Electronics laboratories, colleges and development departments want a finished prototype circuit board the same day, without etching chemicals and without sending drawings out. They need a floor-standing circuit board engraving machine that cuts the isolating grooves, drills the holes and routs the outline of one- and two-sided boards. It runs unattended between loading and unloading, in a room where people work, so dust, chips and the turning cutter must be kept from them. The operator works at a screen and keyboard on the machine, and keeps tools and small blanks in it.

It is a middle-priced product. The maker is a machine builder with sheet-metal, welding, machining and assembly shops. Its suppliers cover castings, forgings, extrusions, mouldings, printed parts, coatings, motion parts and electronics.

| Need | Target or limit |
|---|---|
| Volume | 120 a year |
| Board | 320 x 320 mm worked; 1.6 mm thick, cut right through |
| Load on the table | 3 kg |
| Tools | 3.175 mm shank, 38 mm long, 7.55 mm depth ring with its upper face 20.3 mm from the tip; at least 16 ready, changed unattended |
| Cutter drive | 800 W, up to 60,000 rpm |
| Speed | 80 mm/s level, 30 mm/s vertical |
| Smallest step | 0.005 mm |
| Groove depth | within 0.02 mm, on blanks that are not flat |
| Second side | in line with the first within 0.05 mm |
| Supply | 230 V, 16 A socket, 2,400 W; air at 6 bar, G1/4 |
| Size in use | 1,450 wide, 1,100 deep, 1,900 mm high at most |
| Delivery | rolls through a 900 mm doorway, console removed; 250 kg at most |
| Operator's place | 19.5-inch screen, VESA 100 mount; 100 N on the keyboard rest |
| Safety | EN ISO 12100, EN 60204-1; no access to a turning cutter |

**Design reasoning**

## What the board asks of the machine

The cutting forces are small; I allow 20 N at the cutter. Position and depth are the hard part. An engraving cutter is tapered, so a depth error becomes a width error. A blank bowed by 0.5 % over 305 mm is 1.5 mm out of flat, far beyond the 0.02 mm allowed.

The larger loads are accidents:

- **Stalled X or Y motor:** 2π x 1.9 N m x 0.9 / 5 mm = 2,150 N.
- **Stalled Z motor:** 2π x 1.2 x 0.9 / 4 mm = 1,700 N.
- **Someone leaning on the keyboard rest:** 100 N at its far corner, 0.60 m from the post, is 60 N m. The console's own weight adds about 28 N m.
- **A hand on the open cabinet door:** I take 50 N at its free edge.

## Choosing what moves

| Question | Chosen | Alternative | Why it loses |
|---|---|---|---|
| Front-to-back axis | table moves under a fixed bridge | bridge moves over a fixed table | about 20 kg of beam, uprights and head would move, on two feet that must stay square to each other |
| Drive | 5 mm lead ball screw | toothed belt, 40 mm a turn | at 1,600 steps a turn the belt moves 0.025 mm a step, the screw 0.0031 mm |
| Depth | sense the copper round the tool, and follow it | hold the blank flat by vacuum | drilled holes and routed outlines leak |

The moving table costs depth. It is 395 mm long and travels 406 mm, so it sweeps 801 mm. That sets the 850 mm cabinet.

X travels 330 mm: the work plus 5 mm each side. Y must also bring the work's rear edge under a locating camera 78 mm in front of the spindle. That takes 320 + 78 = 398 mm, and the 406 mm leaves a little at both ends. The camera finds drilled holes after the board is turned over.

## Axes

X and Y share motor, bracket, bearings, nut housing and end support. At 80 mm/s the screw turns at 960 rpm. With a third of the holding torque left at that speed, thrust is about 700 N. The table with its saddle and 3 kg of load is about 15 kg, so 2 m/s² takes 30 N. The jaw coupling is rated at 5 N m against the motor's 1.9.

A pair of 12 mm angular contact bearings fixes each of these two screws at the motor end. The far bearing slides in its seat, so the screw can grow. Each nut sits in a bore 0.6 mm oversize, and its flange is tightened last, on the screw's own line.

Z uses a 12 x 4 screw: 0.0025 mm a step, 450 rpm at 30 mm/s. It travels 50 mm, and the tip passes 2.3 mm below the board. A tension spring carries part of the slide's weight at the top and about all of it at the copper; that alone may let the slide sink without power, and hands reach under the cutter with the drives off. So the Z motor has a brake that closes when the power goes or the safety relay drops. It holds 1 N m; the slide weighs about 25 N and, even without the spring, turns the screw with only 25 x 4 / 2π = 16 N mm. The brake adds 40 mm and 0.4 kg to the motor.

The beam is milled aluminium, 132 mm high, with the screw in a channel between the rails. Its weaker direction is front to back: with I = 1.1 x 10⁶ mm⁴ and 372 mm between bolt lines, 100 N at the middle bends it 0.0014 mm.

## Copper, dust and tools

An air cylinder lowers a foot onto the copper. Only a ring round the tool touches. The height sensor's core stands on the foot, so Z follows the copper at the cutter. The foot's closed duct leads to the extractor.

Twenty pots stand in a rack behind the work. The raised head must pass over them: tool shanks end 892.3 mm above the floor, and the head's lowest plate is at 894. Its screws are countersunk for that reason. A shallow drawer below the chamber keeps spare tools and small blanks.

## Keeping people out

A hood with a curved acrylic window closes the chamber. Two 150 N gas springs act 75 mm from the hinge when open and 45 mm when shut. They hold the hood up (22 N m against its estimated 12), while weight (19 N m against 13, rising as the gas is compressed) and two magnets keep it down. A switch stops the drives, and a spring-shot lock holds the hood until a standstill monitor sees the spindle stop. The same monitor blocks the collet's release.

## What each family is made from

At 120 a year a mould or pattern has few pieces to pay for it, so I use processes that need only simple jigs and forms.

| Pieces | Material | Process | What it asks of the shape |
|---|---|---|---|
| Frame, console post | S235 tube | sawn, welded | square ends |
| Skins, deck, hood, door | DC01, 1.5 to 3 mm | laser, bent or rolled | inside bend radius of one thickness; clinch nuts in thin sheet |
| Lugs, stops, door stay | S235 plate | laser | flat outlines |
| Base, bridge, table, head | 6061-T6 | milled, the head's side cheeks laser-cut; anodised | related seats cut in one set-up |
| Console pivot; tool pots | S235; brass C360 | turned | round, bored through |
| Window | acrylic, 4 mm | laser, bent hot | oversize holes for growth |
| Dust shoe | PA12 | powder printed | duct open at both ends |
| Beam cover, caps, stop plate | stainless 304 | laser | flat or simply folded |

Motors, screws, rails, spindle, camera, sensors, gas springs, castors, extractor and the electrical units other than the motion board are bought.

## Leads and hoses

The Z motor lead runs through an energy chain of 38 mm radius, 6.3 times its 6 mm diameter. Shielded chain leads usually ask for 7.5 or more, so one rated for 6 must be found, or the radius enlarged. Dust hose, spindle lead and the spindle's air tubes arch from the head to one clip behind the beam. I allow 750 mm of free length against an estimated need of 680, to be tested. Membranes in the deck keep chips out of the electrics below.

## Building and servicing

1. Weld and coat the cabinet, then fit castors, rubber mounts, drawer, door, console and, from behind, the wired electrics plate.
2. Build and align the mechanism on the bench.
3. Lift it in through the front as three loads: base with table and uprights, beam, head.
4. Lay leads and hoses, then fit hood and covers.

The table, rack, uprights and head each locate on one dowel in a hole and one in a slot. Two round holes would jam when the pitches differ. The rear hatch gives access to the X nut's grease nipple through a hole in the beam.

## Check against the brief

| Target | Verdict |
|---|---|
| 120 a year | met: no made piece needs a mould or die of its own |
| Board 320 x 320 x 1.6 | reach met: X 330, Y 406 mm; tip 2.3 mm below the board. The two 3 mm pins that place the board stand inside the work, so they are loose in their holes; with the backing sheet off, 2.7 mm of each is there to pull. A board that needs those spots lies on a backing sheet without holes (not in the model yet), is held by double-sided tape underneath that leaves its edges free, and is found by the camera; the tape's hold is to be tested |
| 3 kg on the table | met: 30 N on four 15 mm rail blocks, which usually carry thousands each |
| 16 tools | met: 20 pots; changing to be tested |
| 800 W, 60,000 rpm | met by the bought spindle |
| 80 and 30 mm/s | met: thrust 700 N against 50 N level, 560 N against 45 N vertical |
| Step 0.005 mm | met as commanded, at 8 microsteps: 0.0031 and 0.0025 mm |
| Groove depth, second side | to be tested, once the errors of sensor, foot, camera, screws and heat are added up |
| 16 A, 2,400 W | current not shown: 7.6 + 2.9 + 0.9 + 0.7 + 2.9 = 15 A is only 6 % under, on estimates; current and power to be measured, and the inverter given a choke if the current is over |
| Air, 6 bar, G1/4 | met: the filter regulator is G1/4, 6 bar |
| Size in use | met as drawn, but for the open door: 1,300 x 957 x 1,675 mm with the hood open, door and drawer shut; 1,067 deep while the hood swings; 957 + 140 = 1,097 with the drawer open (3 mm left for tolerances, to be measured). The usual 205 mm of travel would make that 1,162, so the drawer's slides are ordered with stops at 140, and 160 mm of the 300 mm tray stay inside. The open door makes it 1,470 deep: a miss unless the buyer, still to be asked, leaves servicing out; otherwise the door must lift off |
| 900 mm doorway | met: 773 mm with console and post off |
| 250 kg | to be weighed: budget 190 kg, estimate up to 205; the castors carry 4 x 90 kg |
| VESA 100 | met: 19.5-inch monitor on M4 holes at 100 x 100 mm |
| 100 N on the keyboard rest | arm stress 88 N m / 2,780 mm³ = 32 MPa of S235's 235; the monitor carrier's 3 mm sheet and the sag to be tested |
| Safety standards | to be tested after a risk assessment, with the lock's hold until the cutter stands and the window's against a broken cutter |
| Middle price | not costed |

Weak spots that stay open:

- The axes have no encoders, so a lost step may show only at the next homing. Homing at each tool change must be programmed, or encoders added.
- With the motor stalled, the X and Y stops press the aluminium with an estimated 350 MPa against 360 allowed. That is too close for an estimate: the spacers need a wider foot, then a test.
- Tools clear the head's stop plate by 1.7 mm, and the table clears each upright by 3 mm; the tolerances are still to be added up.
- The 16 x 6 mm dust duct is much narrower than the 17 mm tube after it, and must be widened if the measured flow leaves dust.
- At full depth the tip reaches 0.3 mm below the table's top, so the controller must let no cut go deeper than 1.7 mm below the board, which leaves 0.3 mm of the backing sheet.

design.py (build123d, millimetres) builds the pieces and their assembly, and ends with product, the parts list, where each made piece names the folder of its shop programs. Its other words: bodies: what moves as one, the first standing still; joins: how the copies of a body hold; joints: a tree, each at 0 in the pose drawn; stops: copies that meet at the end of a range; loops: pins that close a linkage; couples: gears, screws, belts and cables; springs: their two ends; cables: drawn only; order: each copy with the way it comes from, and how far; show: about six seconds of the product at work; slings: cloth or cord fast to two bodies; carries: the load of its use; yearly: how many are made in a year; spec: the ratings, loads, sizes and flows of such a product; drives: what moves each axis; tools: tool points with their payload; unit: two parts of one bought reducer or screw. Part 1 of 6:

FILE: design.py
"""Floor-standing circuit board mill: fixed bridge, moving table, automatic tool change, 320 x 320 mm of board."""

import math
from functools import cache

from build123d import *


# ---------------------------------------------------------------- cabinet (origin on the floor, under the middle of the front)
WIDTH, TOP = 765, 1250
DEPTH = 850
SKIN, PLATE, THICK = 1.5, 2, 3  # sheet gauges; each is bent at an inside radius of one thickness
RELIEF = 1.5
HALF, INSIDE = WIDTH / 2, WIDTH / 2 - SKIN
FOOT_Z, APRON_Z, SILL_Z = 89, 98, 862
PILLAR, SHOULDER_R, LIP = 85, 220, 25
OPENING = HALF - PILLAR  # half the chamber's mouth
CHEEK_FRONT, CHEEK_TOP, CHEEK_END = 45, 85, 520
BACK_Y = DEPTH - PLATE
TUBE, TUBE_WALL, BEARER_H = 40, 2, 20  # frame, corners two walls round
CASTOR_PAD, CASTOR_PLATE, CASTOR_HOLES, CASTOR_WHEEL, CASTOR_TRAIL = (70, 80, 8), 66, 50, 65, 20
FRAME_Z = FOOT_Z + CASTOR_PAD[2]
FLOOR_Z, DECK_Z = FRAME_Z + TUBE + PLATE, 732  # upper faces
FRAME_TOP = DECK_Z - PLATE
POST_X, POST_YS = INSIDE - TUBE / 2, (SKIN + TUBE / 2, BACK_Y - TUBE / 2)
CASTOR_X, CASTOR_YS = INSIDE - CASTOR_PAD[0] / 2, (SKIN + CASTOR_PAD[1] / 2, BACK_Y - CASTOR_PAD[1] / 2)
MOUNT_X, MOUNT_YS, MOUNT_D, MOUNT_H, MOUNT_TAP = 185, (155, 795), 25, 20, 6  # rubber mounts 25 x 20, M6
MOUNT_RECESS, MOUNT_SINK, MOUNT_WASHER = (32, 15), 3.5, 0.7  # both screws end short of the mount's floor
MOUNT_ACCESS = 15
DECK_WAYS = {"hose": (-262, 610, 30), "left": (-290, 735, 70), "right": (300, 735, 70)}  # x, y, bore
ENTRY_WAYS, ENTRY_CIRCLE, ENTRY_LEAD = 20, 54, 7  # a membrane for each lead keeps chips out of the electrics
VENT_YS, VENT_ZS, VENT = (250, 370, 490), range(220, 361, 20), (90, 6)
HATCH_X, HATCH_ZS, HATCH_LAP, HATCH_RIB_Z, HATCH_RIB = 279, (770, 1114), 16, 978, 15
HATCH_SCREWS = [(s * x, z) for s in (-1, 1) for x, z in ((214, 1122), (287, 995), (287, 860), (214, 762))]
REAR_XS, REAR_ZS, REAR_LAP = (-326, 250), (FLOOR_Z - PLATE, 712), 16
REAR_SCREWS = [(x, z) for x in (REAR_XS[0] - REAR_LAP / 2, REAR_XS[1] + REAR_LAP / 2) for z in (150, 330, 520, 700)]
FAN_AT, FAN, FAN_HOLES = (-150, 610), 120, 105
SUPPLY_X = 303  # mains and air enter through the fixed wall beside the rear cover
INLET_AT, INLET_CUT, REGULATOR_AT, REGULATOR_SCREWS = (SUPPLY_X, 190), (33, 53), (SUPPLY_X, 600), [(-14, 14), (14, -14)]
AIR_THREAD, AIR_WAY, BRANCH_L, BRANCH_PITCH = (13.16, 1.337, 8), 22, 32, 13  # ISO 228 G1/4; the wall's hole passes the fitting's hexagon

# ---------------------------------------------------------------- door, drawer, handles
DOOR_W, DOOR_ZS, DOOR_DEEP, DOOR_GAP, DOOR_SWING = 585, (190, 630), 20, 3.5, 100
DOOR_PIVOT = (-283, 10)
LUG, LUG_GAP, DOOR_PLAY = (40, 22, 4), 2.5, 0.4  # hinge lugs
DOOR_PIN, PIN_SHOULDER, PIN_THREAD, HINGE_BLOCK = 6, 10, (5, 9.5), (30, 13, 8)  # shoulder screws, tight in blocks inside the door
CHECK_RS, CHECK_HOOK, CHECK_W, CHECK_T, CHECK_SCREWS = (90, 112), (74, 135), 20, 4, [(70, 1), (130, 1)]  # the door's stay, about the pivot
DOOR_STOP, DOOR_STOP_HEEL, DOOR_STOP_AT = (5, 30, 60), (30, 45), (124, 44)  # the stay's hook meets its back edge
LATCH_X, LATCH_Z, LATCH, LATCH_CUT, LATCH_AXIS, LATCH_CAM = 243, 409, (32, 125), (26, 112), 35, 52
KEEPER = (60, 50)
DRAWER_W, DRAWER_H, DRAWER_Z, DRAWER_R, DRAWER_GAP = 508, 52, 686, 10, 0.5
TRAY_W, TRAY_L, TRAY_H, DRAWER_TRAVEL = 456, 300, 38, 140  # open, it stays within the depth allowed in use
SLIDE_T, SLIDE_H, SLIDE_L, SLIDE_HOLES = 12.7, 35, 300, 110  # ball slide 35 x 300
RUNNER_X, RUNNER_FLANGE, RUNNER_NOTCH = TRAY_W / 2 + SLIDE_T, 24, 64
RUNNER_SCREWS = [(s * (RUNNER_X + 14), MOUNT_YS[0] + y) for s in (-1, 1) for y in (-SLIDE_HOLES, SLIDE_HOLES)]
HANDLE_D, HANDLE_PITCH, HANDLE_H, HANDLE_R, HANDLE_TAP = 10, 128, 45, 15, (5, 10)

# ---------------------------------------------------------------- hood (origin on the hinge axis, shut)
HINGE_Y, HINGE_RISE, HOOD_OPEN, HINGE_GAP = 490, 6, 74, 2
HINGE_X, HINGE_W, HINGE_LEAF, HINGE_HOLES = 208, 52, 26, (17, 18)
HOOD_W, HOOD_REAR_LIP = 588, 15
MAGNET_X, MAGNET_D, MAGNET_H = 219, 14, 4
HOOD_FRONT, HOOD_TOP, HOOD_EDGE = -HINGE_Y, -HINGE_RISE, SILL_Z + MAGNET_H - TOP - HINGE_RISE
HOOD_HANDLE_Z = HOOD_EDGE + 25
WINDOW_X, WINDOW_REAR, WINDOW_LOW, WINDOW_R = 233, -150, HOOD_EDGE + 70, 15
PANE_X, PANE_REAR, PANE_LOW, PANE_T, PANE_RIM = 263, -72, HOOD_EDGE + 42, 4, 20
PANE_SCREW_X, PANE_ARC_SCREW, PANE_FRAME_REAR = 253, 26, -114
PANE_TOP_SCREWS = [*((x, -102) for x in range(-208, 209, 104)), *((x, -84) for x in range(-240, 241, 96)),
                   *((s * PANE_SCREW_X, y) for s in (-1, 1) for y in (-135, -225))]
PANE_FRONT_SCREWS = [(-PANE_SCREW_X, -270), (PANE_SCREW_X, -270), (-100, PANE_LOW + 10), (100, PANE_LOW + 10)]
STRUT_FOOT, STRUT_ARC, STRUT_SUNK = (430, 1202), 50, 34  # lower ball; upper ball by its angle on the shoulder and its depth under it
STRUT_TUBE, STRUT_ROD, STRUT_BODY, STRUT_STROKE, BALL, BALL_RISE = 15, 6, 235, 150, 10, 11
STRUT_LUG, WELD_BOSS = (26, 40, 6), (24, 12.5)
STRUT_FACE = OPENING - WELD_BOSS[1]

# ---------------------------------------------------------------- controls
STOP_AT, POWER_AT = (-340, 852), (-340, 787)
PANEL_X, PANEL_Z, PANEL = 339, 866, (65, 228)
PANEL_SCREWS = [(x, z) for x in (-25, 25) for z in (-106, 0, 106)]
JOG_Z, JOG_PITCH = 34, 17.5
LIT_BUTTONS = [(0, 98), (0, 76), (0, JOG_Z + JOG_PITCH), (-JOG_PITCH, JOG_Z), (JOG_PITCH, JOG_Z), (0, JOG_Z - JOG_PITCH), (0, -8), (0, -29), (0, -53)]
DARK_BUTTONS = [(0, -78), (0, -100)]
TOWER_AT, TOWER_D, TOWER_TIERS = (328, 330), 37, (70, 117, 149, 184, 191)  # foot of the body, then the top of each tier
LAMP_Y, LAMP_L, LAMP_HOLES = 530, 400, 185
HOOD_SWITCH_X = 268
LOCK_AT, LOCK, LOCK_BOLT, LOCK_THROW, LOCK_HOLES = (14, 1005), (60, 24, 40), 8, 10, 14  # guard lock in the right pillar: y and z of its bolt

# ---------------------------------------------------------------- console
CONSOLE_Y, CONSOLE_TUBE, CONSOLE_WALL, CONSOLE_ZS, CONSOLE_BOOT = 380, 50, 4, (628, 870), 68
CONSOLE_X = HALF + THICK + CONSOLE_TUBE / 2
CONSOLE_BOLTS, CONSOLE_LOCK_Z, CONSOLE_WAY = (752, 796), 840, (450, 665)
STAY_L, STAY_WALL, NUT_BAR = 150, 4, (30, 180, 10)  # they take the console's weight to the frame
GLAND_D, GLAND_FLATS, GLAND_H, GLAND_THREAD, GLAND_BORE = 32, 36, 35, 9, 19  # M32 x 1.5
COLLAR_H, SPIGOT_L, ARM_D, ARM_WALL, ARM_R, ARM_Z = 47, 60, 45, 2, 85, 1063
MONITOR_X, MONITOR_Y, MONITOR_Z, MONITOR = 652, 215, 995, (472, 50, 284)
VESA = 100  # VESA MIS-D, M4
CARRIER_Y, CARRIER_W, CARRIER_FLANGE, CARRIER_TOP, CARRIER_SLOT, CARRIER_SLOT_Z = MONITOR_Y + MONITOR[1], 142, 30, 1095, (70, 23), 822
SHELF_Z, SHELF_XS, SHELF_FRONT, SHELF_T = 738, (437, 917), 60, 4
GUSSET_T, GUSSET_H, GUSSET_SCREWS = 10, 100, (25, 75)
KEYBOARD_AT, KEYBOARD, MOUSE_AT = (618, 140), (388, 135), (856, 150)

# ---------------------------------------------------------------- ball screw drives (origin on the axis at the screw's shoulder, thread along +x)
AXIS_H, BRACKET_L, BRACKET_W, BRACKET_TOP, MOTOR_WALL, BEARING_WALL = 30, 58, 58, 28, 8, 20
BRACKET_SCREWS, BRACKET_SINK, POCKET, Z_POCKET = [(x, y) for x in (-16, -36) for y in (-22.5, 22.5)], 18, 15.5, 14
MOTOR_SIDE, MOTOR_PITCH, MOTOR_PILOT, MOTOR_SHAFT, MOTOR_SHAFT_L = 56.4, 47.14, 38.1, 8, 21  # NEMA 23
MOTOR_L, Z_MOTOR_L, MOTOR_PLUG = 76, 56, 8
BRAKE = (54, 40)  # on the Z motor's rear end: across, long
BEARING_W, JOURNAL_L, DRIVE_END_L, LOCK_NUT_L, COUPLING = 8, 24, 12, 7, (25, 25)
CAP, CAP_BORE, CAP_SCREWS = (42, 32), 22, [(y, z) for y in (-16, 16) for z in (-11.5, 11.5)]
CAP_GAP = 0.3  # the outer rings stand this far out of their bracket, so that the cap clamps them
SCREW_16 = dict(d=16, lead=5, journal=12, end=10, bearing=28, body=28, flange=48, flats=40, circle=38, length=42, screw=5)
SCREW_12 = dict(d=12, lead=4, journal=10, end=8, bearing=26, body=24, flange=40, flats=30, circle=32, length=40, screw=4)
FLANGE_T, SUPPORT_T, SUPPORT_FOOT, SUPPORT_NECK, SUPPORT_SCREWS = 10, 11, 15, 17, 23
NUT_FLOAT = 0.6  # each nut finds its screw's line in an oversize bore; its flange is tightened last, with the nut at the fixed bearings
HOUSING_L, HOUSING_W, HOUSING_LOW, HOUSING_SCREWS = 32, 52, 22, [(x, y) for x in (-8, -24) for y in (-20, 20)]
RAIL_15 = dict(w=15, h=15, waist=11, pitch=60, screw=4, sink=5.3, top=28, gap=4.3, block=(61.4, 34), steel=39.4, holes=(26, 26), deep=5)
RAIL_12 = dict(w=12, h=8, waist=10, pitch=25, screw=3, sink=4.5, top=13, gap=3, block=(34.7, 27), steel=21.7, holes=(15, 20), deep=3.5)
BUFFER_D, BUFFER_L, PAD_D, PAD_T, SENSOR = 16, 16, 8, 3, (8, 24, 7)
BUFFER_BORE, BUFFER_FOOT = 8.4, 20  # each buffer stands on a steel spacer of its own diameter, and its 12.9 screw is tightened to 30 N m
BUFFER_TOP = BUFFER_FOOT + BUFFER_L
OVERRUN, TRIP, SENSOR_GAP = 5, 2.5, 1  # the buffers lie 5 beyond the work and the pots; the sensors trip half way there
SENSOR_ASIDE = 16  # each sensing face lies beside the nut's flange and grease nipple, and sees only the housing

# ---------------------------------------------------------------- base and table
SPINDLE_Y = 450
BASE_W, BASE_YS, BASE_T, KERB = 414, (55, 835), 20, 3
LIFT_HOLES = [(x, y) for x in (-150, 150) for y in (100, 810)]  # M8, for lifting eyes or handles
BASE_Z = DECK_Z + MOUNT_H - MOUNT_RECESS[1] + BASE_T  # the rails' seat
Y_TRAVEL, Y_POSE = 406, 86  # from the work's front edge under the spindle to its rear edge under the camera
TABLE_W, TABLE_L, TABLE_T, WORK, WORK_EDGE = 324, 395, 15, 320, 5
TABLE_Y = SPINDLE_Y + OVERRUN - WORK_EDGE - Y_TRAVEL + Y_POSE + TABLE_L / 2  # its middle
Y_MIDDLE = TABLE_Y - Y_POSE + Y_TRAVEL / 2
Y_RAIL_X, Y_RAIL_L, Y_BLOCKS, Y_THREAD, Y_SHOULDER = 110, 634, 80, 460, 676
RISER_L, RISER_H, Y_PLATE, Y_PLATE_SINK = 230, 2 * AXIS_H - RAIL_15["top"], (258, 20), 16  # the bellows' folds pass between motor and table in the saddle's height
Y_PLATE_Z = BASE_Z + 2 * AXIS_H
TABLE_Z = Y_PLATE_Z + Y_PLATE[1] + TABLE_T  # its top
DOWEL_D, DOWEL_DEEP = 6, 14  # ISO 2338 m6, and its blind seats in base and uprights
TABLE_SCREWS, TABLE_DOWELS = [(x, y) for x in (-70, 70) for y in (-95, 0, 95)], [(0, -90), (0, 90)]
Y_BUFFER_X = 1 - Y_RAIL_X  # the spacers stand clear of the rail's kerb
Y_BUFFERS = [(Y_BUFFER_X, Y_MIDDLE + s * (Y_TRAVEL + RISER_L + BUFFER_D) / 2) for s in (-1, 1)]
Y_NUT = -HOUSING_L + SCREW_16["length"] / 2  # the flange's seat, from the table's middle
Y_SENSORS = [Y_MIDDLE + Y_NUT - Y_TRAVEL / 2 + TRIP, Y_MIDDLE + Y_NUT + HOUSING_L + Y_TRAVEL / 2 - TRIP]
BELLOWS_YS, BELLOWS_H, BELLOWS_T, BELLOWS_PLEATS, BELLOWS_FOOT, BELLOWS_SCREWS = (80, 813), 18, 1.2, 17, 22, (90, 14)
BELLOWS_X, BELLOWS_TOP, BELLOWS_WAY = 138, 2 * AXIS_H + Y_PLATE[1] - 1, (98, AXIS_H, 20)
BACKING_T, BLANK, PIN_PITCH = 2, (230, 305, 1.6), 290
BOARD_PIN, PIN_PROUD, PIN_PLAY = (3, 12), 0.7, 0.03  # they stand loose on the floor of their holes, to be taken out, and end inside a 0.8 laminate
WORK_Y = WORK_EDGE + (WORK - TABLE_L) / 2  # middle of the work area, from the table's middle
RACK, RACK_Y = (300, 40, 13), TABLE_L / 2 - 22  # rack and setter stand clear of the lowered shoe at the work's rear edge
POT_PITCH, POT_FIRST, POT_ROWS = 13.2, -94, (-11.5, -0.5)
POTS = [(POT_FIRST + k * POT_PITCH, POT_ROWS[0]) for k in range(18)]
POTS += [(POT_FIRST + k * POT_PITCH, POT_ROWS[1]) for k in (16.5, 17.5)]
LOADED_POTS = (3, 5, 6, 9, 10, 11, 13, 15, 17)
POT_D, POT_H, POT_SHANK, POT_SHANK_L, POT_BORE, POT_SEAT = 11, 9, 6.03, 10, 4, (8.2, 4)  # a tool may come down 0.3 aside
POT_MOUTH, POT_CONE, POT_EDGE = 9.4, 6, 0.3  # lead-ins of nest and bore
POT_RING, POT_RING_DEEP, POT_GROOVE_W = (7, 1.2), 2, 1.6  # an O-ring centres and keeps the tool by its depth ring
TOOL_D, TOOL_L, TOOL_OUT, TOOL_RING = 3.175, 38, 20.3, (7.55, 4.6)  # 1/8 inch shank with the usual depth ring, set at 0.800 inch
TOOL_GRIP = TOOL_L - TOOL_OUT
RACK_SCREWS, RACK_DOWELS, SETTER_AT, SETTER_WAY = [(-120, 13), (120, 13)], [(-100, 13), (100, 13)], (-126, -8), (-143, 6.5)

# ---------------------------------------------------------------- bridge (origin on the X screw's axis, in the middle of the machine)
X_AXIS_Y, X_AXIS_Z, X_TRAVEL, X_POSE = 590, 978, 330, -128
BEAM_XS, BEAM_H, BEAM_BACK, CHANNEL = (-250, 207), 132, 50, 60
X_SEAT = RAIL_15["top"] - AXIS_H  # the rails' seat, from the axis
X_RAIL_Z, X_RAIL_L, X_BLOCKS, X_THREAD, X_SHOULDER, X_NUT = 47, 456, (-53, 9), 380, -184, 19
X_SENSORS, BEAM_WAY = (X_NUT - HOUSING_L - X_TRAVEL / 2 + TRIP, X_NUT + X_TRAVEL / 2 - TRIP), (0, -23, 12)
UPRIGHT_T, UPRIGHT_FOOT, UPRIGHT_HEAD, UPRIGHT_TOP, UPRIGHT_SLOPE = 42, 110, 28, 60, 50
UPRIGHT_X, UPRIGHT_LOW = (BASE_W - UPRIGHT_T) / 2, BASE_Z + KERB - X_AXIS_Z
UPRIGHT_BOLTS, UPRIGHT_DOWELS, BEAM_BOLTS = (14, 53, 92), (33, 73), (-46, 46)
X_BUFFER_X, X_BUFFER_Z = 198, -75
COVER_Y, COVER_T, COVER_H, COVER_RETURN, COVER_SCREWS = -45, 1, 128, 72, (16, 48)
COVER_HOLES = [(x, -60) for x in (-157.5, -52.5, 52.5, 157.5)]
MOTOR_COVER_XS, MOTOR_COVER_DEEP, MOTOR_COVER_SCREWS, SIDE_SCREW = (-321, -208), 88, [(-240, 32), (-220, 32)], (-25, -53)
COVER_SPACER = 2  # the saddle runs into the motor cover with this much room above and below
GREASE_WAY = (100, 0, 12)  # through the beam to the X nut's nipple, from the rear hatch; the blocks' nipples lie open above and below
CLIP_AT, CLIP_BORE, CLIP_T, CLIP_W, CLIP_DROP = (-10, 54), 42, 2, 15, 32  # holds hose and leads behind the middle of the X travel
SADDLE_T, SADDLE_XS, LEDGE_Z, LEDGE_H, LEDGE_OUT = 12, (-72, 36), 65, 9, 6
LOW_LEDGE = X_BUFFER_X - BUFFER_D / 2 - X_TRAVEL / 2
LOW_LEDGE_Z = X_BUFFER_Z - 3  # the lower ledge reaches past the buffers' axes, and meets them with its flat ends
LEDGE_SCREWS = [(s * x, w * (LEDGE_Z + LEDGE_H / 2)) for s in (-1, 1) for x, w in ((30, 1), (18, -1))]
HEAD_DOWEL, HEAD_DOWELS = (4, 16), [(0, w * (LEDGE_Z + LEDGE_H / 2)) for w in (-1, 1)]  # the head comes back square
CHAIN_Y, CHAIN_D, CHAIN_R, CHAIN_START, CHAIN_APEX = 22, 18, 38, -200, 146
CHAIN_LINE = CHAIN_D / 2 + 2.5  # from an end bracket's seat to the chain's middle
CHAIN_TOP = BEAM_H / 2 + 2 * (CHAIN_LINE + CHAIN_R) + PLATE

# ---------------------------------------------------------------- head (origin on the spindle's axis, level with the X screw)
HEAD_W, HEAD_ZS, HEAD_T, HEAD_KERB = 98, (-79, 75), 12, 2
HEAD_BACK = X_AXIS_Y - SPINDLE_Y - AXIS_H - SADDLE_T - LEDGE_OUT
HEAD_FACE = HEAD_BACK - HEAD_T
Z_UP, Z_DOWN = 4, 46
Z_AXIS_H, Z_BRACKET_W, Z_THREAD, Z_EAR, Z_EAR_X = 16, 42, 100, (48, 16), 39
Z_AXIS_Y, Z_SHOULDER = HEAD_FACE - Z_AXIS_H, HEAD_ZS[1] + MOTOR_WALL - BRACKET_L
Z_BRACKET_SCREWS = [(x, y) for x in (-25, -42) for y in (-17.2, 17.2)]
Z_RAIL_X, Z_RAIL_L, Z_BLOCKS = 35, 122, (-15, 21)
Z_RAIL_Z = HEAD_ZS[0] + Z_RAIL_L / 2
SLIDE_W, SLIDE_ZS, SLIDE_DEEP, SLIDE_WEB, SLIDE_CHANNEL, SLIDE_SINK, SLIDE_STEP = 96, (-30, 37), 34, 12, 44, 7, 39
SLIDE_BACK = HEAD_FACE - RAIL_12["top"]
SLIDE_FACE = SLIDE_BACK - SLIDE_DEEP
Z_HOUSING_L = SCREW_12["length"] - FLANGE_T
Z_NUT_Z = Z_SHOULDER - THICK - PAD_T - Z_UP - Z_HOUSING_L  # the nut flange's seat
Z_HOUSING_SCREWS = [(x, Z_NUT_Z + z) for x in (-16.5, 16.5) for z in (7, 23)]
SPRING_X, SPRING_Y, SPRING_LOW, SPRING_D, SPRING_WIRE = 44, 31, Z_BLOCKS[0], 8.5, 1
SPRING_HIGH = HEAD_ZS[1] + MOTOR_WALL / 2
SPINDLE_D, SPINDLE_ZS, SPINDLE_CAP_Z, COLLET_Z = 45, (-20, 134), 55, -60
SPINDLE_PORTS, PORT_H = [(-9, -6), (9, 2), (-4, 10)], 14  # power plug, release air, cooling air
CLAMP_W, CLAMP_H, CLAMP_FRONT, CLAMP_SLIT, CLAMP_SCREW_X, CLAMP_PINCH = 70, 50, -28, 2, 28.5, 6
CLAMP_Z = sum(Z_BLOCKS) / 2
FRONT_W, FRONT_YS, FRONT_ZS, WING, WING_X = 104, (-58, -30), (-53, 32), 14, 37
CHEEK_SCREWS = [(y, z) for y in (FRONT_YS[1] + WING / 2, HEAD_FACE + HEAD_T / 2) for z in (-40, 18)]
STOP_PLATE_SCREWS, STOP_PLATE_YS, STOP_PLATE_T = [(x, HEAD_FACE + HEAD_T / 2) for x in (-41, 41)], (HEAD_BACK - 40, HEAD_BACK + 1.5), 5  # takes the stalled Z motor's 1700 N
FITTING_Y = sum(FRONT_YS) / 2
DUST_X, DUST_STOCK, DUST_D, DUST_BORE, DUST_TOP = -39.5, 20, 19.8, 17, 117  # ground from 20 x 1.5 tube
DUST_BUSH, DUST_SEAT = (DUST_STOCK, 22, 20), 13  # the tube only keeps the foot from turning
GUIDE_D, GUIDE_L, GUIDE_BUSH = 12, 130, (21, 57)  # this shaft, behind the camera, takes the foot's tilting moment in a long ball bush
GUIDE_GRIP = 0.04  # its seat in the foot bar is bored to S7
GLUE_GAP, FLOAT_JOINT = 0.04, (11, 12, 7)  # the floating joint's body, its height and its threads' length
CYLINDER_X, CYLINDER_D, CYLINDER_L, FOOT_STROKE, CYLINDER_LUG = 50, 12, 106, 45, (40.5, 58, 10)
CYLINDER_HOLE, CYLINDER_NUT_ROOM = 8.2, 5  # the nose passes a plain hole, and its nut lies in a step under the lug
LIFT_PORT, LIFT_PORT_TURN = (11.5, 6, 18), 50  # the cylinder's lower elbow, turned to the back: its reach, the heights of port and mouth
GAUGE_X, GAUGE_ZS, GAUGE_LOW, GAUGE_CORE = 28, (18, 92), -50, (3, 118, 6)  # its core stands on the foot, so it reads the copper's height round the tool
FRONT_HOLE, FRONT_STEP = (-31, -20), 1
CAMERA_Y, CAMERA, LENS_D, HOLDER_W, HOLDER_ZS, HOLDER_WINDOW = -78, (29, 29, 37), 30, 44, (-30, 38), (32, -5, 26)
HOLDER_SCREWS, HOLDER_LOCK_Z = [(x, z) for x in (-17, 17) for z in (-22, 24)], -20
FOOT_ZS, FOOT_BACK, FOOT_HOLE, FOOT_DUCT, FOOT_SCREWS = (-80, -68), 26, 36, (16, 6), (-20, 20)
FOOT_CLEAR, SOLE, SHOE_TOP = 2, (38, 44, 50), FOOT_ZS[1] - 1  # only a bevelled ring round the tool slides on the copper: its land, and its root
FOOT_MIDDLE = (FOOT_ZS[0] + FOOT_CLEAR + SHOE_TOP) / 2
FOOT_LUG_TOP, FOOT_STEPS, FOOT_HOLES, SHOE_INSERT = -57, [(-27, -11), (11, CYLINDER_LUG[1])], (-29, 29), (5, 8)
CHAIN_BRACKET_XS, CHAIN_BRACKET_SCREWS = (34, 58), [(42.5, 52), (42.5, 66)]

# ---------------------------------------------------------------- electrics (x and z on the plate; sizes across, out, high)
PANEL_Y, PANEL_W, PANEL_FLANGE, PANEL_GAP, PANEL_SLOT = 680, 560, 20, 6, (12, 6)
PANEL_TOP = FRAME_TOP - BEARER_H - PANEL_GAP  # it stands on the floor, clear of the bearers, and is screwed from behind to four lugs
PLATE_LUG, PLATE_LUG_X, PLATE_LUG_HOLE = (30, 5, 52), 236, 38
PLATE_BEARER_Y = PANEL_Y - PLATE - PLATE_LUG[1] - TUBE / 2
PANEL_HOLES = [(x, z) for x in (-PLATE_LUG_X, PLATE_LUG_X) for z in (FLOOR_Z + PLATE_LUG_HOLE, FRAME_TOP - PLATE_LUG_HOLE)]
DRIVER, DRIVERS_AT = (34, 76, 118), [(-210, 610), (-165, 610), (-120, 610)]
VALVE, VALVES_AT = (22, 36, 96), [(155, 610), (190, 610), (225, 610)]  # collet, foot, dump
INVERTER, INVERTER_AT = (85, 116, 142), (-215, 420)
DRIVE_SUPPLY, DRIVE_SUPPLY_AT, LOGIC_SUPPLY, LOGIC_SUPPLY_AT = (115, 30, 215), (-60, 405), (97, 30, 159), (80, 420)
FILTER, FILTER_AT = (50, 35, 85), (200, 240)
DIN_AT, DIN_L = (-100, 220), 300  # EN 60715, 35 x 7.5
DIN_UNITS = {"Breaker": (0, 36), "Contactor": (-60, 45), "Safety relay": (-115, 22.5), "Standstill monitor": (-143, 22.5), "Terminals": (-190, 62)}  # x, width
BOARD, BOARD_AT, BOARD_HOLES, STANDOFF = (200, 100, 1.6), (35, 610), [(x, y) for x in (-95, 0, 95) for y in (-45, 45)], 10
SENSED = ("X home", "X end", "Y home", "Y end", "Z home", "setter", "at speed", "pressure", "safe", "still")
PLUGS = {**{name: (14 * k - 84, -36) for k, name in enumerate((*SENSED, "height", "fan"))},
         **{name: (16 * k - 82, 36) for k, name in enumerate("XYZ")}, "inverter": (-32.75, 36),
         **{name: (13 * k - 19, 36) for k, name in enumerate(("collet", "foot", "lock", "extractor", "tower", "interlock", "lamp"))},
         "24 V": (83, 36), "buttons": (90, 0), "USB": (-99, 0), "brake": (84, -36)}
PANEL_WAY = (235, 480, 40)
EARTH_AT = {"plate": (130, 190), "base": (-160, 740), "floor": (-330, 750), "door": (-250, 240), "cover": (170, 180)}
STUD_L, STUD_FLANGE, LUG_T, TOOTHED_T = 8, 1, 0.8, 0.5
EXTRACTOR, EXTRACTOR_AT, EXTRACTOR_PORT = (255, 360, 310), (-150, 390), (-100, 150)
EXHAUST_YS, EXHAUST_SLOT = range(-80, 81, 20), (160, 8)  # the extractor blows its warm air down through the floor
COMPUTER, COMPUTER_AT = (95, 290, 290), (200, 380)

# ---------------------------------------------------------------- threads: pitch, clearance hole, counterbore (ISO 273 medium)
THREADS = {3: (0.5, 3.4, 6), 4: (0.7, 4.5, 7.5), 5: (0.8, 5.5, 9.5), 6: (1, 6.6, 11), 8: (1.25, 9, 14)}
SUNK_HEAD = {5: (11.2, 3.1)}  # ISO 10642: across, high
CLINCH = {3: (4.2, 6.3, 1.5), 4: (5.4, 7.9, 2)}  # self-clinching nuts: hole, body, height
LEAD_IN, PIN_GRIP = 0.5, 0.02  # dowel holes that hold their pin are reamed undersize
SLOT_PLAY, SLOT_FLOAT = 0.03, 1  # the piece that slips on takes the second dowel of a pair in a slot: its play across, and each way along

UP, DOWN = (Align.CENTER, Align.CENTER, Align.MIN), (Align.CENTER, Align.CENTER, Align.MAX)
WAYS = {"+x": (1, 0, 0), "-x": (-1, 0, 0), "+y": (0, 1, 0), "-y": (0, -1, 0), "+z": (0, 0, 1), "-z": (0, 0, -1)}
CUT = Mode.SUBTRACT


# ================================================================ features
def pm(half, middle=0):
    return (middle - half, middle + half)


def grid(us, vs):
    return [(u, v) for u in us for v in vs]


def shifted(points, du, dv):
    return [(u + du, v + dv) for u, v in points]


def spots(way, level, points):
    """Places on the face that looks along way, at that level; each point gives the other two of x, y, z."""
    k = "xyz".index(way[1])
    return [Location(Plane((*p[:k], level, *p[k:]), z_dir=WAYS[way])) for p in points]


def block(xs, ys, zs, mode=Mode.ADD):
    with Locations(tuple(sum(span) / 2 for span in (xs, ys, zs))):
        Box(*(abs(span[1] - span[0]) for span in (xs, ys, zs)), mode=mode)


def boss(places, d, height, mode=Mode.ADD):
    with Locations(*places):
        Cylinder(d / 2, height, align=UP, mode=mode)


def drill(places, d, depth):
    with Locations(*places):
        Cylinder(d / 2, depth, align=DOWN, mode=CUT)


def seat(places, d, depth):
    """A bore that fits, with its lead-in."""
    drill(places, d, depth)
    with Locations(*places):
        Cone(d / 2 - LEAD_IN, d / 2 + LEAD_IN, 2 * LEAD_IN, align=DOWN, mode=CUT)


def clear(places, m, depth, sink=0):
    """Clearance holes for screws, counterbored by sink."""
    drill(places, THREADS[m][1], depth)
    if sink:
        drill(places, THREADS[m][2], sink)


def tap(places, m, depth):
    """Blind threads; the core hole runs three pitches deeper."""
    drill(places, m, depth)
    drill(places, m - THREADS[m][0], depth + 3 * THREADS[m][0])


def fold(corners, t, radii=None):
    """Section of a folded sheet: corners along its outside, the metal on their left; radii inside the bends."""
    points = [Vector(*p) for p in corners]
    lefts = [(b - a).normalized().rotate(Axis.Z, 90) for a, b in zip(points, points[1:])]
    inner = [p + (a + b) * t / (1 + a.dot(b)) for p, a, b in zip(points, [lefts[0], *lefts], [*lefts, lefts[-1]])]
    with BuildSketch() as section:
        Polygon(*points, *inner[::-1], align=None)
        for outside, inside, r in zip(points[1:-1], inner[1:-1], radii or [t] * len(points)):
            fillet(section.vertices().sort_by_distance(outside)[0], r + t)
            fillet(section.vertices().sort_by_distance(inside)[0], r)
    return section.sketch


def run(section, axis, span, mode=Mode.ADD):
    """A section drawn on the other two of x, y, z, extruded over a span of the axis."""
    plane = {"x": Plane.YZ.offset(span[0]), "y": Plane.XZ.offset(-span[0]), "z": Plane.XY.offset(span[0])}[axis]
    extrude(plane * section, amount=span[1] - span[0], dir=WAYS["+" + axis], mode=mode)


def rounded(us, vs, r):
    with BuildSketch() as shape:
        with Locations((sum(us) / 2, sum(vs) / 2)):
            RectangleRounded(us[1] - us[0], vs[1] - vs[0], r)
    return shape.sketch


def outline(points, corners=()):
    """A polygon; corners: (index of a point, radius)."""
    with BuildSketch() as shape:
        Polygon(*points, align=None)
        for k, r in corners:
            fillet(shape.vertices().sort_by_distance((*points[k], 0))[0], r)
    return shape.sketch


def slots(points, length, width, turn=0):
    with BuildSketch() as shape:
        with Locations(*points):
            SlotOverall(length, width, rotation=turn)
    return shape.sketch


def dowel_slot(d, hole, at):
    """Section of the slot for a pair's second dowel; it points at the first one's hole."""
    return slots([at], d + SLOT_PLAY + 2 * SLOT_FLOAT, d + SLOT_PLAY, math.degrees(math.atan2(at[1] - hole[1], at[0] - hole[0])))


def dowel_seats(way, level, pair, d, depth):
    """A bore that places the piece on one dowel, and a slot that squares it on the other, each with its lead-in."""
    seat(spots(way, level, pair[:1]), d, depth)
    run(dowel_slot(d, *pair), way[1], (level - depth, level) if way[0] == "+" else (level, level + depth), CUT)
    chamfer(edges(Select.LAST).group_by(Axis((0, 0, 0), WAYS[way]))[-1], LEAD_IN)


def turned(*profile):
    """A body of revolution about z from its (radius, z) corners."""
    revolve(Plane.XZ * outline(profile), Axis.Z)


def rail_holes(rail, length, middle=0):
    count = int((length - 12) // rail["pitch"]) + 1
    return [middle + (k - (count - 1) / 2) * rail["pitch"] for k in range(count)]


def block_holes(rail, along, across):
    """The tapped holes of guide blocks at these places, as (along, across)."""
    return [p for a in along for c in across for p in grid(pm(rail["holes"][0] / 2, a), pm(rail["holes"][1] / 2, c))]


def swapped(points):
    return [(v, u) for u, v in points]


def nut_holes(size):
    return grid(*[pm(size["circle"] / 2 * math.cos(math.radians(45)))] * 2)


MOTOR_HOLES = grid(pm(MOTOR_PITCH / 2), pm(MOTOR_PITCH / 2))
Y_BLOCK_HOLES = swapped(block_holes(RAIL_15, pm(Y_BLOCKS), pm(Y_RAIL_X)))
Y_RAIL_HOLES = grid(pm(Y_RAIL_X), rail_holes(RAIL_15, Y_RAIL_L, Y_MIDDLE))
Y_HOUSING_HOLES = [(y, Y_NUT - x) for x, y in HOUSING_SCREWS]
X_RAIL_X = sum(BEAM_XS) / 2
X_RAIL_HOLES = grid(rail_holes(RAIL_15, X_RAIL_L, X_RAIL_X), pm(X_RAIL_Z))
X_BLOCK_HOLES = block_holes(RAIL_15, X_BLOCKS, pm(X_RAIL_Z))
Z_RAIL_HOLES = grid(pm(Z_RAIL_X), rail_holes(RAIL_12, Z_RAIL_L, Z_RAIL_Z))
Z_BLOCK_HOLES = swapped(block_holes(RAIL_12, Z_BLOCKS, pm(Z_RAIL_X)))
Z_BRACKET_HOLES = [(y, Z_SHOULDER - x) for x, y in Z_BRACKET_SCREWS]
CLAMP_HOLES = grid(pm(CLAMP_SCREW_X), Z_BLOCKS)
PINCH_HOLES = grid([CLAMP_SCREW_X], pm(CLAMP_PINCH, CLAMP_Z))
MOUNTS = grid(pm(MOUNT_X), MOUNT_YS)
BELLOWS_HOLES = grid(pm(BELLOWS_SCREWS[0]), (BELLOWS_YS[0] - BELLOWS_SCREWS[1], BELLOWS_YS[1] + BELLOWS_SCREWS[1]))
HINGE_XS = [x for middle in pm(HINGE_X) for x in pm(HINGE_HOLES[0], middle)]
Y_SEAT, X_SEAT_ZS = ((-out - RAIL_15["w"] / 2, out + RAIL_15["w"] / 2 + 0.5) for out in (Y_RAIL_X, X_RAIL_Z))  # the first rail lies against its kerb
Z_KERB_X = -Z_RAIL_X - RAIL_12["w"] / 2
SENSOR_HOLE = 8 - SENSOR_ASIDE  # across the axis; the screw lies 8 from the sensing face


def feet(size, at):
    return shifted(grid(pm(size[0] / 2 - 20), pm(size[1] / 2 - 30)), *at)


def ears(size, at):
    """The two fixing holes of a unit on the electrics plate."""
    return [(at[0], z) for z in pm(size[2] / 2 + 6, at[1])]


UNIT_HOLES = [p for size, places in ((DRIVER, DRIVERS_AT), (VALVE, VALVES_AT), (INVERTER, [INVERTER_AT]), (DRIVE_SUPPLY, [DRIVE_SUPPLY_AT]),
                                     (LOGIC_SUPPLY, [LOGIC_SUPPLY_AT]), (FILTER, [FILTER_AT])) for at in places for p in ears(size, at)]
LOCK_SCREWS = grid([LOCK_AT[0]], pm(LOCK_HOLES, LOCK_AT[1]))
DIN_HOLES = [(x, DIN_AT[1]) for x in pm(DIN_L / 2 - 10, DIN_AT[0])]
FLOOR_UNIT_HOLES = feet(EXTRACTOR, EXTRACTOR_AT) + feet(COMPUTER, COMPUTER_AT)


# ================================================================ cabinet
def frame_tube(length, high=TUBE, wall=TUBE_WALL):
    with BuildPart() as tube:
        with BuildSketch(Plane.YZ):
            RectangleRounded(TUBE, high, 2 * wall)
            RectangleRounded(TUBE - 2 * wall, high - 2 * wall, wall, mode=CUT)
        extrude(amount=length / 2, both=True)
    return tube.part


POST_L, SIDE_RAIL_L, CROSS_RAIL_L = FRAME_TOP - FRAME_Z, POST_YS[1] - POST_YS[0] - TUBE, 2 * POST_X - TUBE


def make_post():
    return frame_tube(POST_L)


def make_side_rail():
    return frame_tube(SIDE_RAIL_L)


def make_cross_rail():
    return frame_tube(CROSS_RAIL_L)


def make_bearer():
    with BuildPart() as bearer:
        add(frame_tube(CROSS_RAIL_L, BEARER_H))
        clear(spots("+z", BEARER_H / 2, grid(pm(MOUNT_X), [0])), 6, TUBE_WALL)
        drill(spots("-z", -BEARER_H / 2, grid(pm(MOUNT_X), [0])), MOUNT_ACCESS, TUBE_WALL)
    return bearer.part


def make_plate_bearer():
    return frame_tube(CROSS_RAIL_L, BEARER_H)


def make_plate_lug():
    with BuildPart() as lug:
        run(outline([(-PLATE_LUG[0] / 2, 0), (PLATE_LUG[0] / 2, 0), (PLATE_LUG[0] / 2, PLATE_LUG[2]), (-PLATE_LUG[0] / 2, PLATE_LUG[2])], [(2, 5), (3, 5)]), "y", (-PLATE_LUG[1], 0))
        drill(spots("+y", 0, [(0, PLATE_LUG_HOLE)]), 5, PLATE_LUG[1])
    return lug.part


def make_castor_pad():
    with BuildPart() as pad:
        run(rounded(pm(CASTOR_PAD[0] / 2), pm(CASTOR_PAD[1] / 2), 3), "z", (0, CASTOR_PAD[2]))
        drill(spots("-z", 0, grid(pm(CASTOR_HOLES / 2), pm(CASTOR_HOLES / 2))), 6, CASTOR_PAD[2])
    return pad.part


def make_floor():
    with BuildPart() as floor:
        block(pm(INSIDE), (SKIN, BACK_Y), (-PLATE, 0))
        with Locations(*grid(pm(POST_X), POST_YS)):
            Box(TUBE + 1, TUBE + 1, 4 * PLATE, mode=CUT)
        clear(spots("+z", 0, FLOOR_UNIT_HOLES), 5, PLATE)
        run(slots(shifted(grid([0], EXHAUST_YS), *EXTRACTOR_AT), *EXHAUST_SLOT), "z", (-PLATE, 0), CUT)
    return floor.part


def make_deck():
    with BuildPart() as deck:
        block(pm(INSIDE), (SKIN, BACK_Y), (-PLATE, 0))
        block((POST_X - TUBE / 2 - 1, INSIDE), pm(TUBE / 2 + 1, CONSOLE_Y), (-PLATE, 0), CUT)  # for the console's stay
        clear(spots("+z", 0, MOUNTS), 6, PLATE)
        clear(spots("+z", 0, RUNNER_SCREWS), 4, PLATE)
        for x, y, d in DECK_WAYS.values():
            drill(spots("+z", 0, [(x, y)]), d, PLATE)
    return deck.part


def make_front_skin():
    """Apron, both pillars and the roof are one sheet, rolled over the shoulders."""
    roof_edge, bend = HINGE_Y + HINGE_GAP, 2 * SKIN
    with BuildPart() as skin:
        run(fold([(DEPTH, TOP), (0, TOP), (0, FOOT_Z)], SKIN, [SHOULDER_R - SKIN]), "x", pm(HALF))
        block(pm(OPENING), (-1, roof_edge + bend + RELIEF), (SILL_Z - bend - RELIEF, TOP + 1), CUT)
        run(fold([(LIP, SILL_Z), (0, SILL_Z), (0, SILL_Z - LIP)], SKIN), "x", pm(OPENING - RELIEF))
        run(fold([(roof_edge + LIP, TOP), (roof_edge, TOP), (roof_edge, TOP - LIP)], SKIN), "x", pm(OPENING - RELIEF))
        run(rounded(pm(OPENING), (FOOT_Z - 20, APRON_Z), 4), "y", (0, SKIN), CUT)
        block(pm(DOOR_W / 2 + DOOR_GAP), (0, SKIN), (DOOR_ZS[0] - DOOR_GAP, DOOR_ZS[1] + DOOR_GAP), CUT)
        run(rounded(pm(RUNNER_X + 2), pm(TRAY_H / 2 + 3, DRAWER_Z), 3), "y", (0, SKIN), CUT)
        # behind the button plate
        run(rounded(pm(12, PANEL_X), (PANEL_Z + DARK_BUTTONS[-1][1] - 12, PANEL_Z + LIT_BUTTONS[0][1] + 12), 5), "y", (0, SKIN), CUT)
        run(rounded(pm(JOG_PITCH + 12, PANEL_X), pm(12, PANEL_Z + JOG_Z), 5), "y", (0, SKIN), CUT)
        drill(spots("-y", 0, shifted(PANEL_SCREWS, PANEL_X, PANEL_Z)), CLINCH[3][0], SKIN)
        drill(spots("-y", 0, [STOP_AT, POWER_AT]), 22.3, SKIN)  # IEC 60947 22 mm
        drill(spots("+z", SILL_Z, [(HOOD_SWITCH_X, LIP / 2 + 2)]), 12.2, SKIN)
        drill(spots("+z", TOP, [TOWER_AT]), 16.2, SKIN)
        clear(spots("+z", TOP, grid(HINGE_XS, [HINGE_Y + HINGE_HOLES[1]])), 5, SKIN)
        clear(spots("+z", TOP, grid(pm(LAMP_HOLES), [LAMP_Y])), 4, SKIN)
    return skin.part


def side_wall():
    with BuildPart() as wall:
        run(outline([(SKIN, FOOT_Z), (BACK_Y, FOOT_Z), (BACK_Y, TOP - SKIN), (SKIN, TOP - SKIN)], [(3, SHOULDER_R - SKIN)]), "x", pm(SKIN / 2))
        run(slots(grid(VENT_YS, VENT_ZS), *VENT), "x", pm(SKIN), CUT)
    return wall.part


def make_left_wall():
    return side_wall()


def make_right_wall():
    with BuildPart() as wall:
        add(side_wall())
        clear(spots("+x", SKIN / 2, grid([CONSOLE_Y], CONSOLE_BOLTS)), 8, SKIN)
        drill(spots("+x", SKIN / 2, [CONSOLE_WAY]), GLAND_D + 0.2, SKIN)
    return wall.part


def make_inner_cheek():
    low, under = SILL_Z - LIP, TOP - CHEEK_TOP
    with BuildPart() as cheek:
        run(outline([(SKIN, low), (CHEEK_FRONT, low), (CHEEK_FRONT, under), (CHEEK_END, under), (CHEEK_END, TOP - SKIN), (SKIN, TOP - SKIN)],
                    [(5, SHOULDER_R - SKIN), (2, SHOULDER_R - CHEEK_FRONT), (1, 10), (3, 10)]), "x", pm(PLATE / 2))
        drill(spots("+x", PLATE / 2, [LOCK_AT]), LOCK_BOLT + 1, PLATE)  # both cheeks are cut alike
        clear(spots("+x", PLATE / 2, LOCK_SCREWS), 4, PLATE)
    return cheek.part


def make_back_wall():
    with BuildPart() as wall:
        block(pm(HALF), (0, PLATE), (FOOT_Z, TOP - SKIN))
        run(rounded(pm(HATCH_X), HATCH_ZS, 3), "y", (0, PLATE), CUT)
        run(rounded(REAR_XS, REAR_ZS, 3), "y", (0, PLATE), CUT)
        run(rounded(pm(INLET_CUT[0] / 2, INLET_AT[0]), pm(INLET_CUT[1] / 2, INLET_AT[1]), 1), "y", (0, PLATE), CUT)  # IEC 60320 C20 with its switch
        clear(spots("+y", PLATE, shifted(REGULATOR_SCREWS, *REGULATOR_AT)), 4, PLATE)
        drill(spots("+y", PLATE, [REGULATOR_AT]), AIR_WAY, PLATE)
        drill(spots("+y", PLATE, HATCH_SCREWS + REAR_SCREWS), CLINCH[4][0], PLATE)
    return wall.part


def make_rear_hatch():
    with BuildPart() as hatch:
        run(rounded(pm(HATCH_X + HATCH_LAP), (HATCH_ZS[0] - HATCH_LAP, HATCH_ZS[1] + HATCH_LAP), 5), "y", (0, SKIN))
        clear(spots("+y", SKIN, HATCH_SCREWS), 4, SKIN)
    return hatch.part


def make_hatch_rib():
    with BuildPart() as rib:
        run(fold([(0, HATCH_RIB / 2), (-HATCH_RIB, HATCH_RIB / 2), (-HATCH_RIB, -HATCH_RIB / 2)], SKIN), "x", pm(HATCH_X - 3))
    return rib.part

def make_rear_cover():
    with BuildPart() as cover:
        run(rounded((REAR_XS[0] - REAR_LAP, REAR_XS[1] + REAR_LAP), (REAR_ZS[0] - REAR_LAP, REAR_ZS[1] + REAR_LAP), 5), "y", (0, SKIN))
        run(slots(grid([FAN_AT[0]], range(FAN_AT[1] - 40, FAN_AT[1] + 41, 10)), *VENT), "y", (0, SKIN), CUT)
        run(slots(grid((-180, -60, 60), VENT_ZS[:4]), *VENT), "y", (0, SKIN), CUT)
        clear(spots("+y", SKIN, REAR_SCREWS + shifted(grid(pm(FAN_HOLES / 2), pm(FAN_HOLES / 2)), *FAN_AT)), 4, SKIN)
    return cover.part


def make_console_stay():
    """Stands on the right side rail, behind the console's post."""
    bolts = [(z - FRAME_TOP - STAY_L / 2, 0) for z in CONSOLE_BOLTS]
    with BuildPart() as stay:
        add(frame_tube(STAY_L, wall=STAY_WALL))
        clear(spots("-z", -TUBE / 2, bolts), 8, STAY_WALL)
        drill(spots("+z", TUBE / 2, bolts), MOUNT_ACCESS, STAY_WALL)
    return stay.part


def make_button_plate():
    with BuildPart() as plate:
        run(rounded(pm(PANEL[0] / 2), pm(PANEL[1] / 2), 4), "y", (-SKIN, 0))
        drill(spots("+y", 0, LIT_BUTTONS + DARK_BUTTONS), 16.2, SKIN)
        clear(spots("+y", 0, PANEL_SCREWS), 3, SKIN)
    return plate.part


def make_electrics_plate():
    face, edge, w = 0, -PANEL_FLANGE, PANEL_W / 2
    with BuildPart() as plate:
        run(fold([(w, edge), (w, face), (-w, face), (-w, edge)], PLATE), "z", (FLOOR_Z, PANEL_TOP))
        run(slots(PANEL_HOLES, *PANEL_SLOT, turn=90), "y", (-PLATE, face), CUT)
        drill(spots("+y", face, UNIT_HOLES + DIN_HOLES + [EARTH_AT["plate"]]), CLINCH[4][0], PLATE)
        drill(spots("+y", face, shifted(BOARD_HOLES, *BOARD_AT)), CLINCH[3][0], PLATE)
        drill(spots("+y", face, [PANEL_WAY[:2]]), PANEL_WAY[2], PLATE)
    return plate.part


def make_motion_board():
    with BuildPart() as board:
        block(pm(BOARD[0] / 2), pm(BOARD[1] / 2), (0, BOARD[2]))
        drill(spots("+z", BOARD[2], BOARD_HOLES), 3.2, BOARD[2])
    return board.part


# ================================================================ door and drawer
def make_door():
    w, h, inset = DOOR_W / 2, (DOOR_ZS[1] - DOOR_ZS[0]) / 2, 2 * SKIN + 0.5
    with BuildPart() as door:
        run(fold([(-w, DOOR_DEEP), (-w, 0), (w, 0), (w, DOOR_DEEP)], SKIN), "z", pm(h - inset))
        run(fold([(DOOR_DEEP, h), (0, h), (0, -h), (DOOR_DEEP, -h)], SKIN), "x", pm(w - inset))
        block(pm(LATCH_CUT[0] / 2, LATCH_X), (0, SKIN), pm(LATCH_CUT[1] / 2, LATCH_Z - sum(DOOR_ZS) / 2), CUT)
        for way, z in (("+z", h), ("-z", -h)):
            drill(spots(way, z, [DOOR_PIVOT]), DOOR_PIN + 0.2, SKIN)
        drill(spots("-z", -h, shifted(CHECK_SCREWS, *DOOR_PIVOT)), CLINCH[4][0], SKIN)
    return door.part


def make_hinge_lug():
    with BuildPart() as lug:
        run(rounded(pm(LUG[0] / 2), (SKIN - DOOR_PIVOT[1], LUG[1] + SKIN - DOOR_PIVOT[1]), 1), "z", (0, LUG[2]))
        drill(spots("-z", 0, [(0, 0)]), DOOR_PIN + 0.4, LUG[2])
    return lug.part


def make_hinge_block():
    length, width, high = HINGE_BLOCK
    with BuildPart() as piece:
        run(rounded((-DOOR_PIN, length - DOOR_PIN), pm(width / 2), 2), "z", (0, high))
        drill(spots("-z", 0, [(0, 0)]), PIN_THREAD[0], high)
    return piece.part


def make_door_stay():
    """An arc about the door's pivot; its hook meets the stop on the floor before the door can lever on the skin."""
    (inner, outer), reach, edge = CHECK_RS, 2 * CHECK_RS[1], DOOR_STOP_AT[1]
    end = DOOR_SWING + math.degrees(math.asin((edge + CHECK_W / 2) / outer))
    with BuildSketch() as shape:
        Circle(outer)
        Circle(inner, mode=CUT)
        Polygon((0, 0), *(Vector(reach, 0).rotate(Axis.Z, end * k / 3) for k in range(4)), align=None, mode=Mode.INTERSECT)
        add(rounded((CHECK_SCREWS[0][0] - 10, CHECK_SCREWS[1][0] + 10), (-6, DOOR_DEEP - DOOR_PIVOT[1]), 3))
        add(rounded(CHECK_HOOK, (edge, edge + CHECK_W), 3), rotation=DOOR_SWING)
    with BuildPart() as stay:
        run(shape.sketch, "z", (0, CHECK_T))
        clear(spots("+z", CHECK_T, CHECK_SCREWS), 4, CHECK_T)
    return stay.part


def make_door_stop():
    thick, deep, high = DOOR_STOP
    with BuildPart() as stop:
        run(outline([(-deep, 0), (DOOR_STOP_HEEL[0], 0), (DOOR_STOP_HEEL[0], thick), (0, DOOR_STOP_HEEL[1]), (0, high), (-deep, high)], [(4, 2), (5, 10)]), "x", pm(thick / 2))
    return stop.part


def make_keeper():
    with BuildPart() as keeper:
        run(outline([(-KEEPER[0], -KEEPER[1] / 2), (0, -KEEPER[1] / 2), (0, KEEPER[1] / 2), (-KEEPER[0], KEEPER[1] / 2)], [(0, 10), (3, 10)]), "y", (0, THICK))
    return keeper.part


def make_drawer_front():
    with BuildPart() as front:
        run(rounded(pm(DRAWER_W / 2), pm(DRAWER_H / 2), DRAWER_R), "y", (-PLATE, 0))
        clear(spots("+y", 0, grid(pm(HANDLE_PITCH / 2), [0])), 5, PLATE)
    return front.part


def make_drawer_tray():
    w, h, inset = TRAY_W / 2, TRAY_H / 2, 2 * SKIN + 0.5
    with BuildPart() as tray:
        run(fold([(-w, h), (-w, -h), (w, -h), (w, h)], SKIN), "y", (inset, TRAY_L - inset))
        run(fold([(0, h), (0, -h), (TRAY_L, -h), (TRAY_L, h)], SKIN), "x", pm(w - inset))
        clear(spots("-y", 0, grid(pm(HANDLE_PITCH / 2), [0])), 5, SKIN)
        for way, x in (("-x", -w), ("+x", w)):
            clear(spots(way, x, grid(pm(SLIDE_HOLES, MOUNT_YS[0] + DRAWER_GAP), [0])), 4, SKIN)
    return tray.part


def make_runner():
    top = FRAME_TOP - DRAWER_Z
    with BuildPart() as runner:
        run(fold([(RUNNER_FLANGE, top), (0, top), (0, -SLIDE_H / 2)], PLATE), "y", pm(SLIDE_L / 2))
        block((0, RUNNER_FLANGE), pm(RUNNER_NOTCH / 2), (top - BEARER_H - 2, top), CUT)
        clear(spots("-x", 0, grid(pm(SLIDE_HOLES), [0])), 4, PLATE)
        drill(spots("+z", top, grid([RUNNER_SCREWS[-1][0] - RUNNER_X], pm(SLIDE_HOLES))), CLINCH[4][0], PLATE)
    return runner.part


def make_handle():
    with BuildPart() as handle:
        with BuildLine(Plane.XZ) as path:
            FilletPolyline((-HANDLE_PITCH / 2, 0), (-HANDLE_PITCH / 2, HANDLE_H), (HANDLE_PITCH / 2, HANDLE_H), (HANDLE_PITCH / 2, 0), radius=HANDLE_R)
        with BuildSketch():
            with Locations((-HANDLE_PITCH / 2, 0)):
                Circle(HANDLE_D / 2)
        sweep(path=path.line)
        tap(spots("-z", 0, grid(pm(HANDLE_PITCH / 2), [0])), *HANDLE_TAP)
    return handle.part


# ================================================================ hood
def on_shoulder(x, angle, sunk=0):
    """A place on the hood's curve, angle from its top toward its front; z points outward."""
    return Pos(x, HOOD_FRONT + SHOULDER_R, HOOD_TOP - SHOULDER_R) * Rot(angle, 0, 0) * Pos(0, 0, SHOULDER_R - sunk)


def pane_screws(sunk):
    return [*spots("+z", HOOD_TOP - sunk, PANE_TOP_SCREWS), *spots("-y", HOOD_FRONT + sunk, PANE_FRONT_SCREWS),
            *(on_shoulder(x, PANE_ARC_SCREW, sunk) for x in pm(PANE_SCREW_X))]


def hood_layer(sunk, t):
    """A sheet that follows the hood, sunk under its outside, over the pane's area."""
    top, front = HOOD_TOP - sunk, HOOD_FRONT + sunk
    run(fold([(PANE_REAR, top), (front, top), (front, PANE_LOW)], t, [SHOULDER_R - sunk - t]), "x", pm(PANE_X))


def window_opening(x, rear, low, r):
    arc_y, arc_z = HOOD_FRONT + SHOULDER_R, HOOD_TOP - SHOULDER_R
    run(rounded(pm(x), (arc_y - 2 * r, rear), r), "z", (HOOD_TOP - 12, HOOD_TOP + 1), CUT)
    run(rounded(pm(x), (low, arc_z + 2 * r), r), "y", (HOOD_FRONT - 1, HOOD_FRONT + 12), CUT)
    block(pm(x), (HOOD_FRONT - 1, arc_y + 5), (arc_z - 5, HOOD_TOP + 1), CUT)


def make_hood_skin():
    corners = [(-HINGE_GAP, HOOD_TOP - HOOD_REAR_LIP), (-HINGE_GAP, HOOD_TOP), (HOOD_FRONT, HOOD_TOP), (HOOD_FRONT, HOOD_EDGE), (HOOD_FRONT + LIP, HOOD_EDGE)]
    with BuildPart() as skin:
        run(fold(corners, SKIN, [SKIN, SHOULDER_R - SKIN, SKIN]), "x", pm(HOOD_W / 2))
        window_opening(WINDOW_X, WINDOW_REAR, WINDOW_LOW, WINDOW_R)
        clear(pane_screws(-1), 4, 4 * SKIN)
        clear(spots("+z", HOOD_TOP, grid(HINGE_XS, [-HINGE_HOLES[1]])), 5, SKIN)
        clear(spots("-y", HOOD_FRONT, grid(pm(HANDLE_PITCH / 2), [HOOD_HANDLE_Z])), 5, SKIN)
        drill(spots("-z", HOOD_EDGE, grid(pm(MAGNET_X), [HOOD_FRONT + LIP / 2 + 1])), CLINCH[3][0], SKIN)
    return skin.part


def make_hood_cheek():
    rear, front, top, edge = -HINGE_GAP - SKIN, HOOD_FRONT + SKIN, HOOD_TOP - SKIN, HOOD_EDGE + SKIN
    band = LIP - SKIN
    with BuildPart() as cheek:
        run(outline([(rear, top), (front, top), (front, edge), (front + band, edge), (front + band, top - band), (rear, top - band)],
                    [(1, SHOULDER_R - SKIN), (4, SHOULDER_R - LIP), (0, SKIN), (2, SKIN), (5, 8)]), "x", pm(THICK / 2))
        drill(spots("+x", THICK / 2, shifted([LOCK_AT], -HINGE_Y, -TOP - HINGE_RISE)), LOCK_BOLT + 3, THICK)  # for the guard lock's bolt
    return cheek.part


def make_window():
    with BuildPart() as pane:
        hood_layer(SKIN, PANE_T)
        drill(pane_screws(0), 6, 2 * PANE_T)  # oversize, for the pane's growth
    return pane.part


def make_window_frame():
    with BuildPart() as frame:
        hood_layer(SKIN + PANE_T, SKIN)
        window_opening(PANE_X - PANE_RIM, PANE_FRAME_REAR, PANE_LOW + PANE_RIM, 3)
        clear(pane_screws(PANE_T), 4, 4 * SKIN)
    return frame.part


def make_strut_lug():
    with BuildPart() as lug:
        run(rounded(pm(STRUT_LUG[0] / 2), pm(STRUT_LUG[1] / 2, 8), 4), "x", pm(STRUT_LUG[2] / 2))
        drill(spots("+x", STRUT_LUG[2] / 2, [(0, 0)]), 6, STRUT_LUG[2])
    return lug.part


def make_weld_boss():
    with BuildPart() as piece:
        Cylinder(WELD_BOSS[0] / 2, WELD_BOSS[1], align=UP)
        drill(spots("-z", 0, [(0, 0)]), 6, WELD_BOSS[1])
    return piece.part


# ================================================================ console
POST_BOLTS = [(0, z - CONSOLE_ZS[0]) for z in CONSOLE_BOLTS]
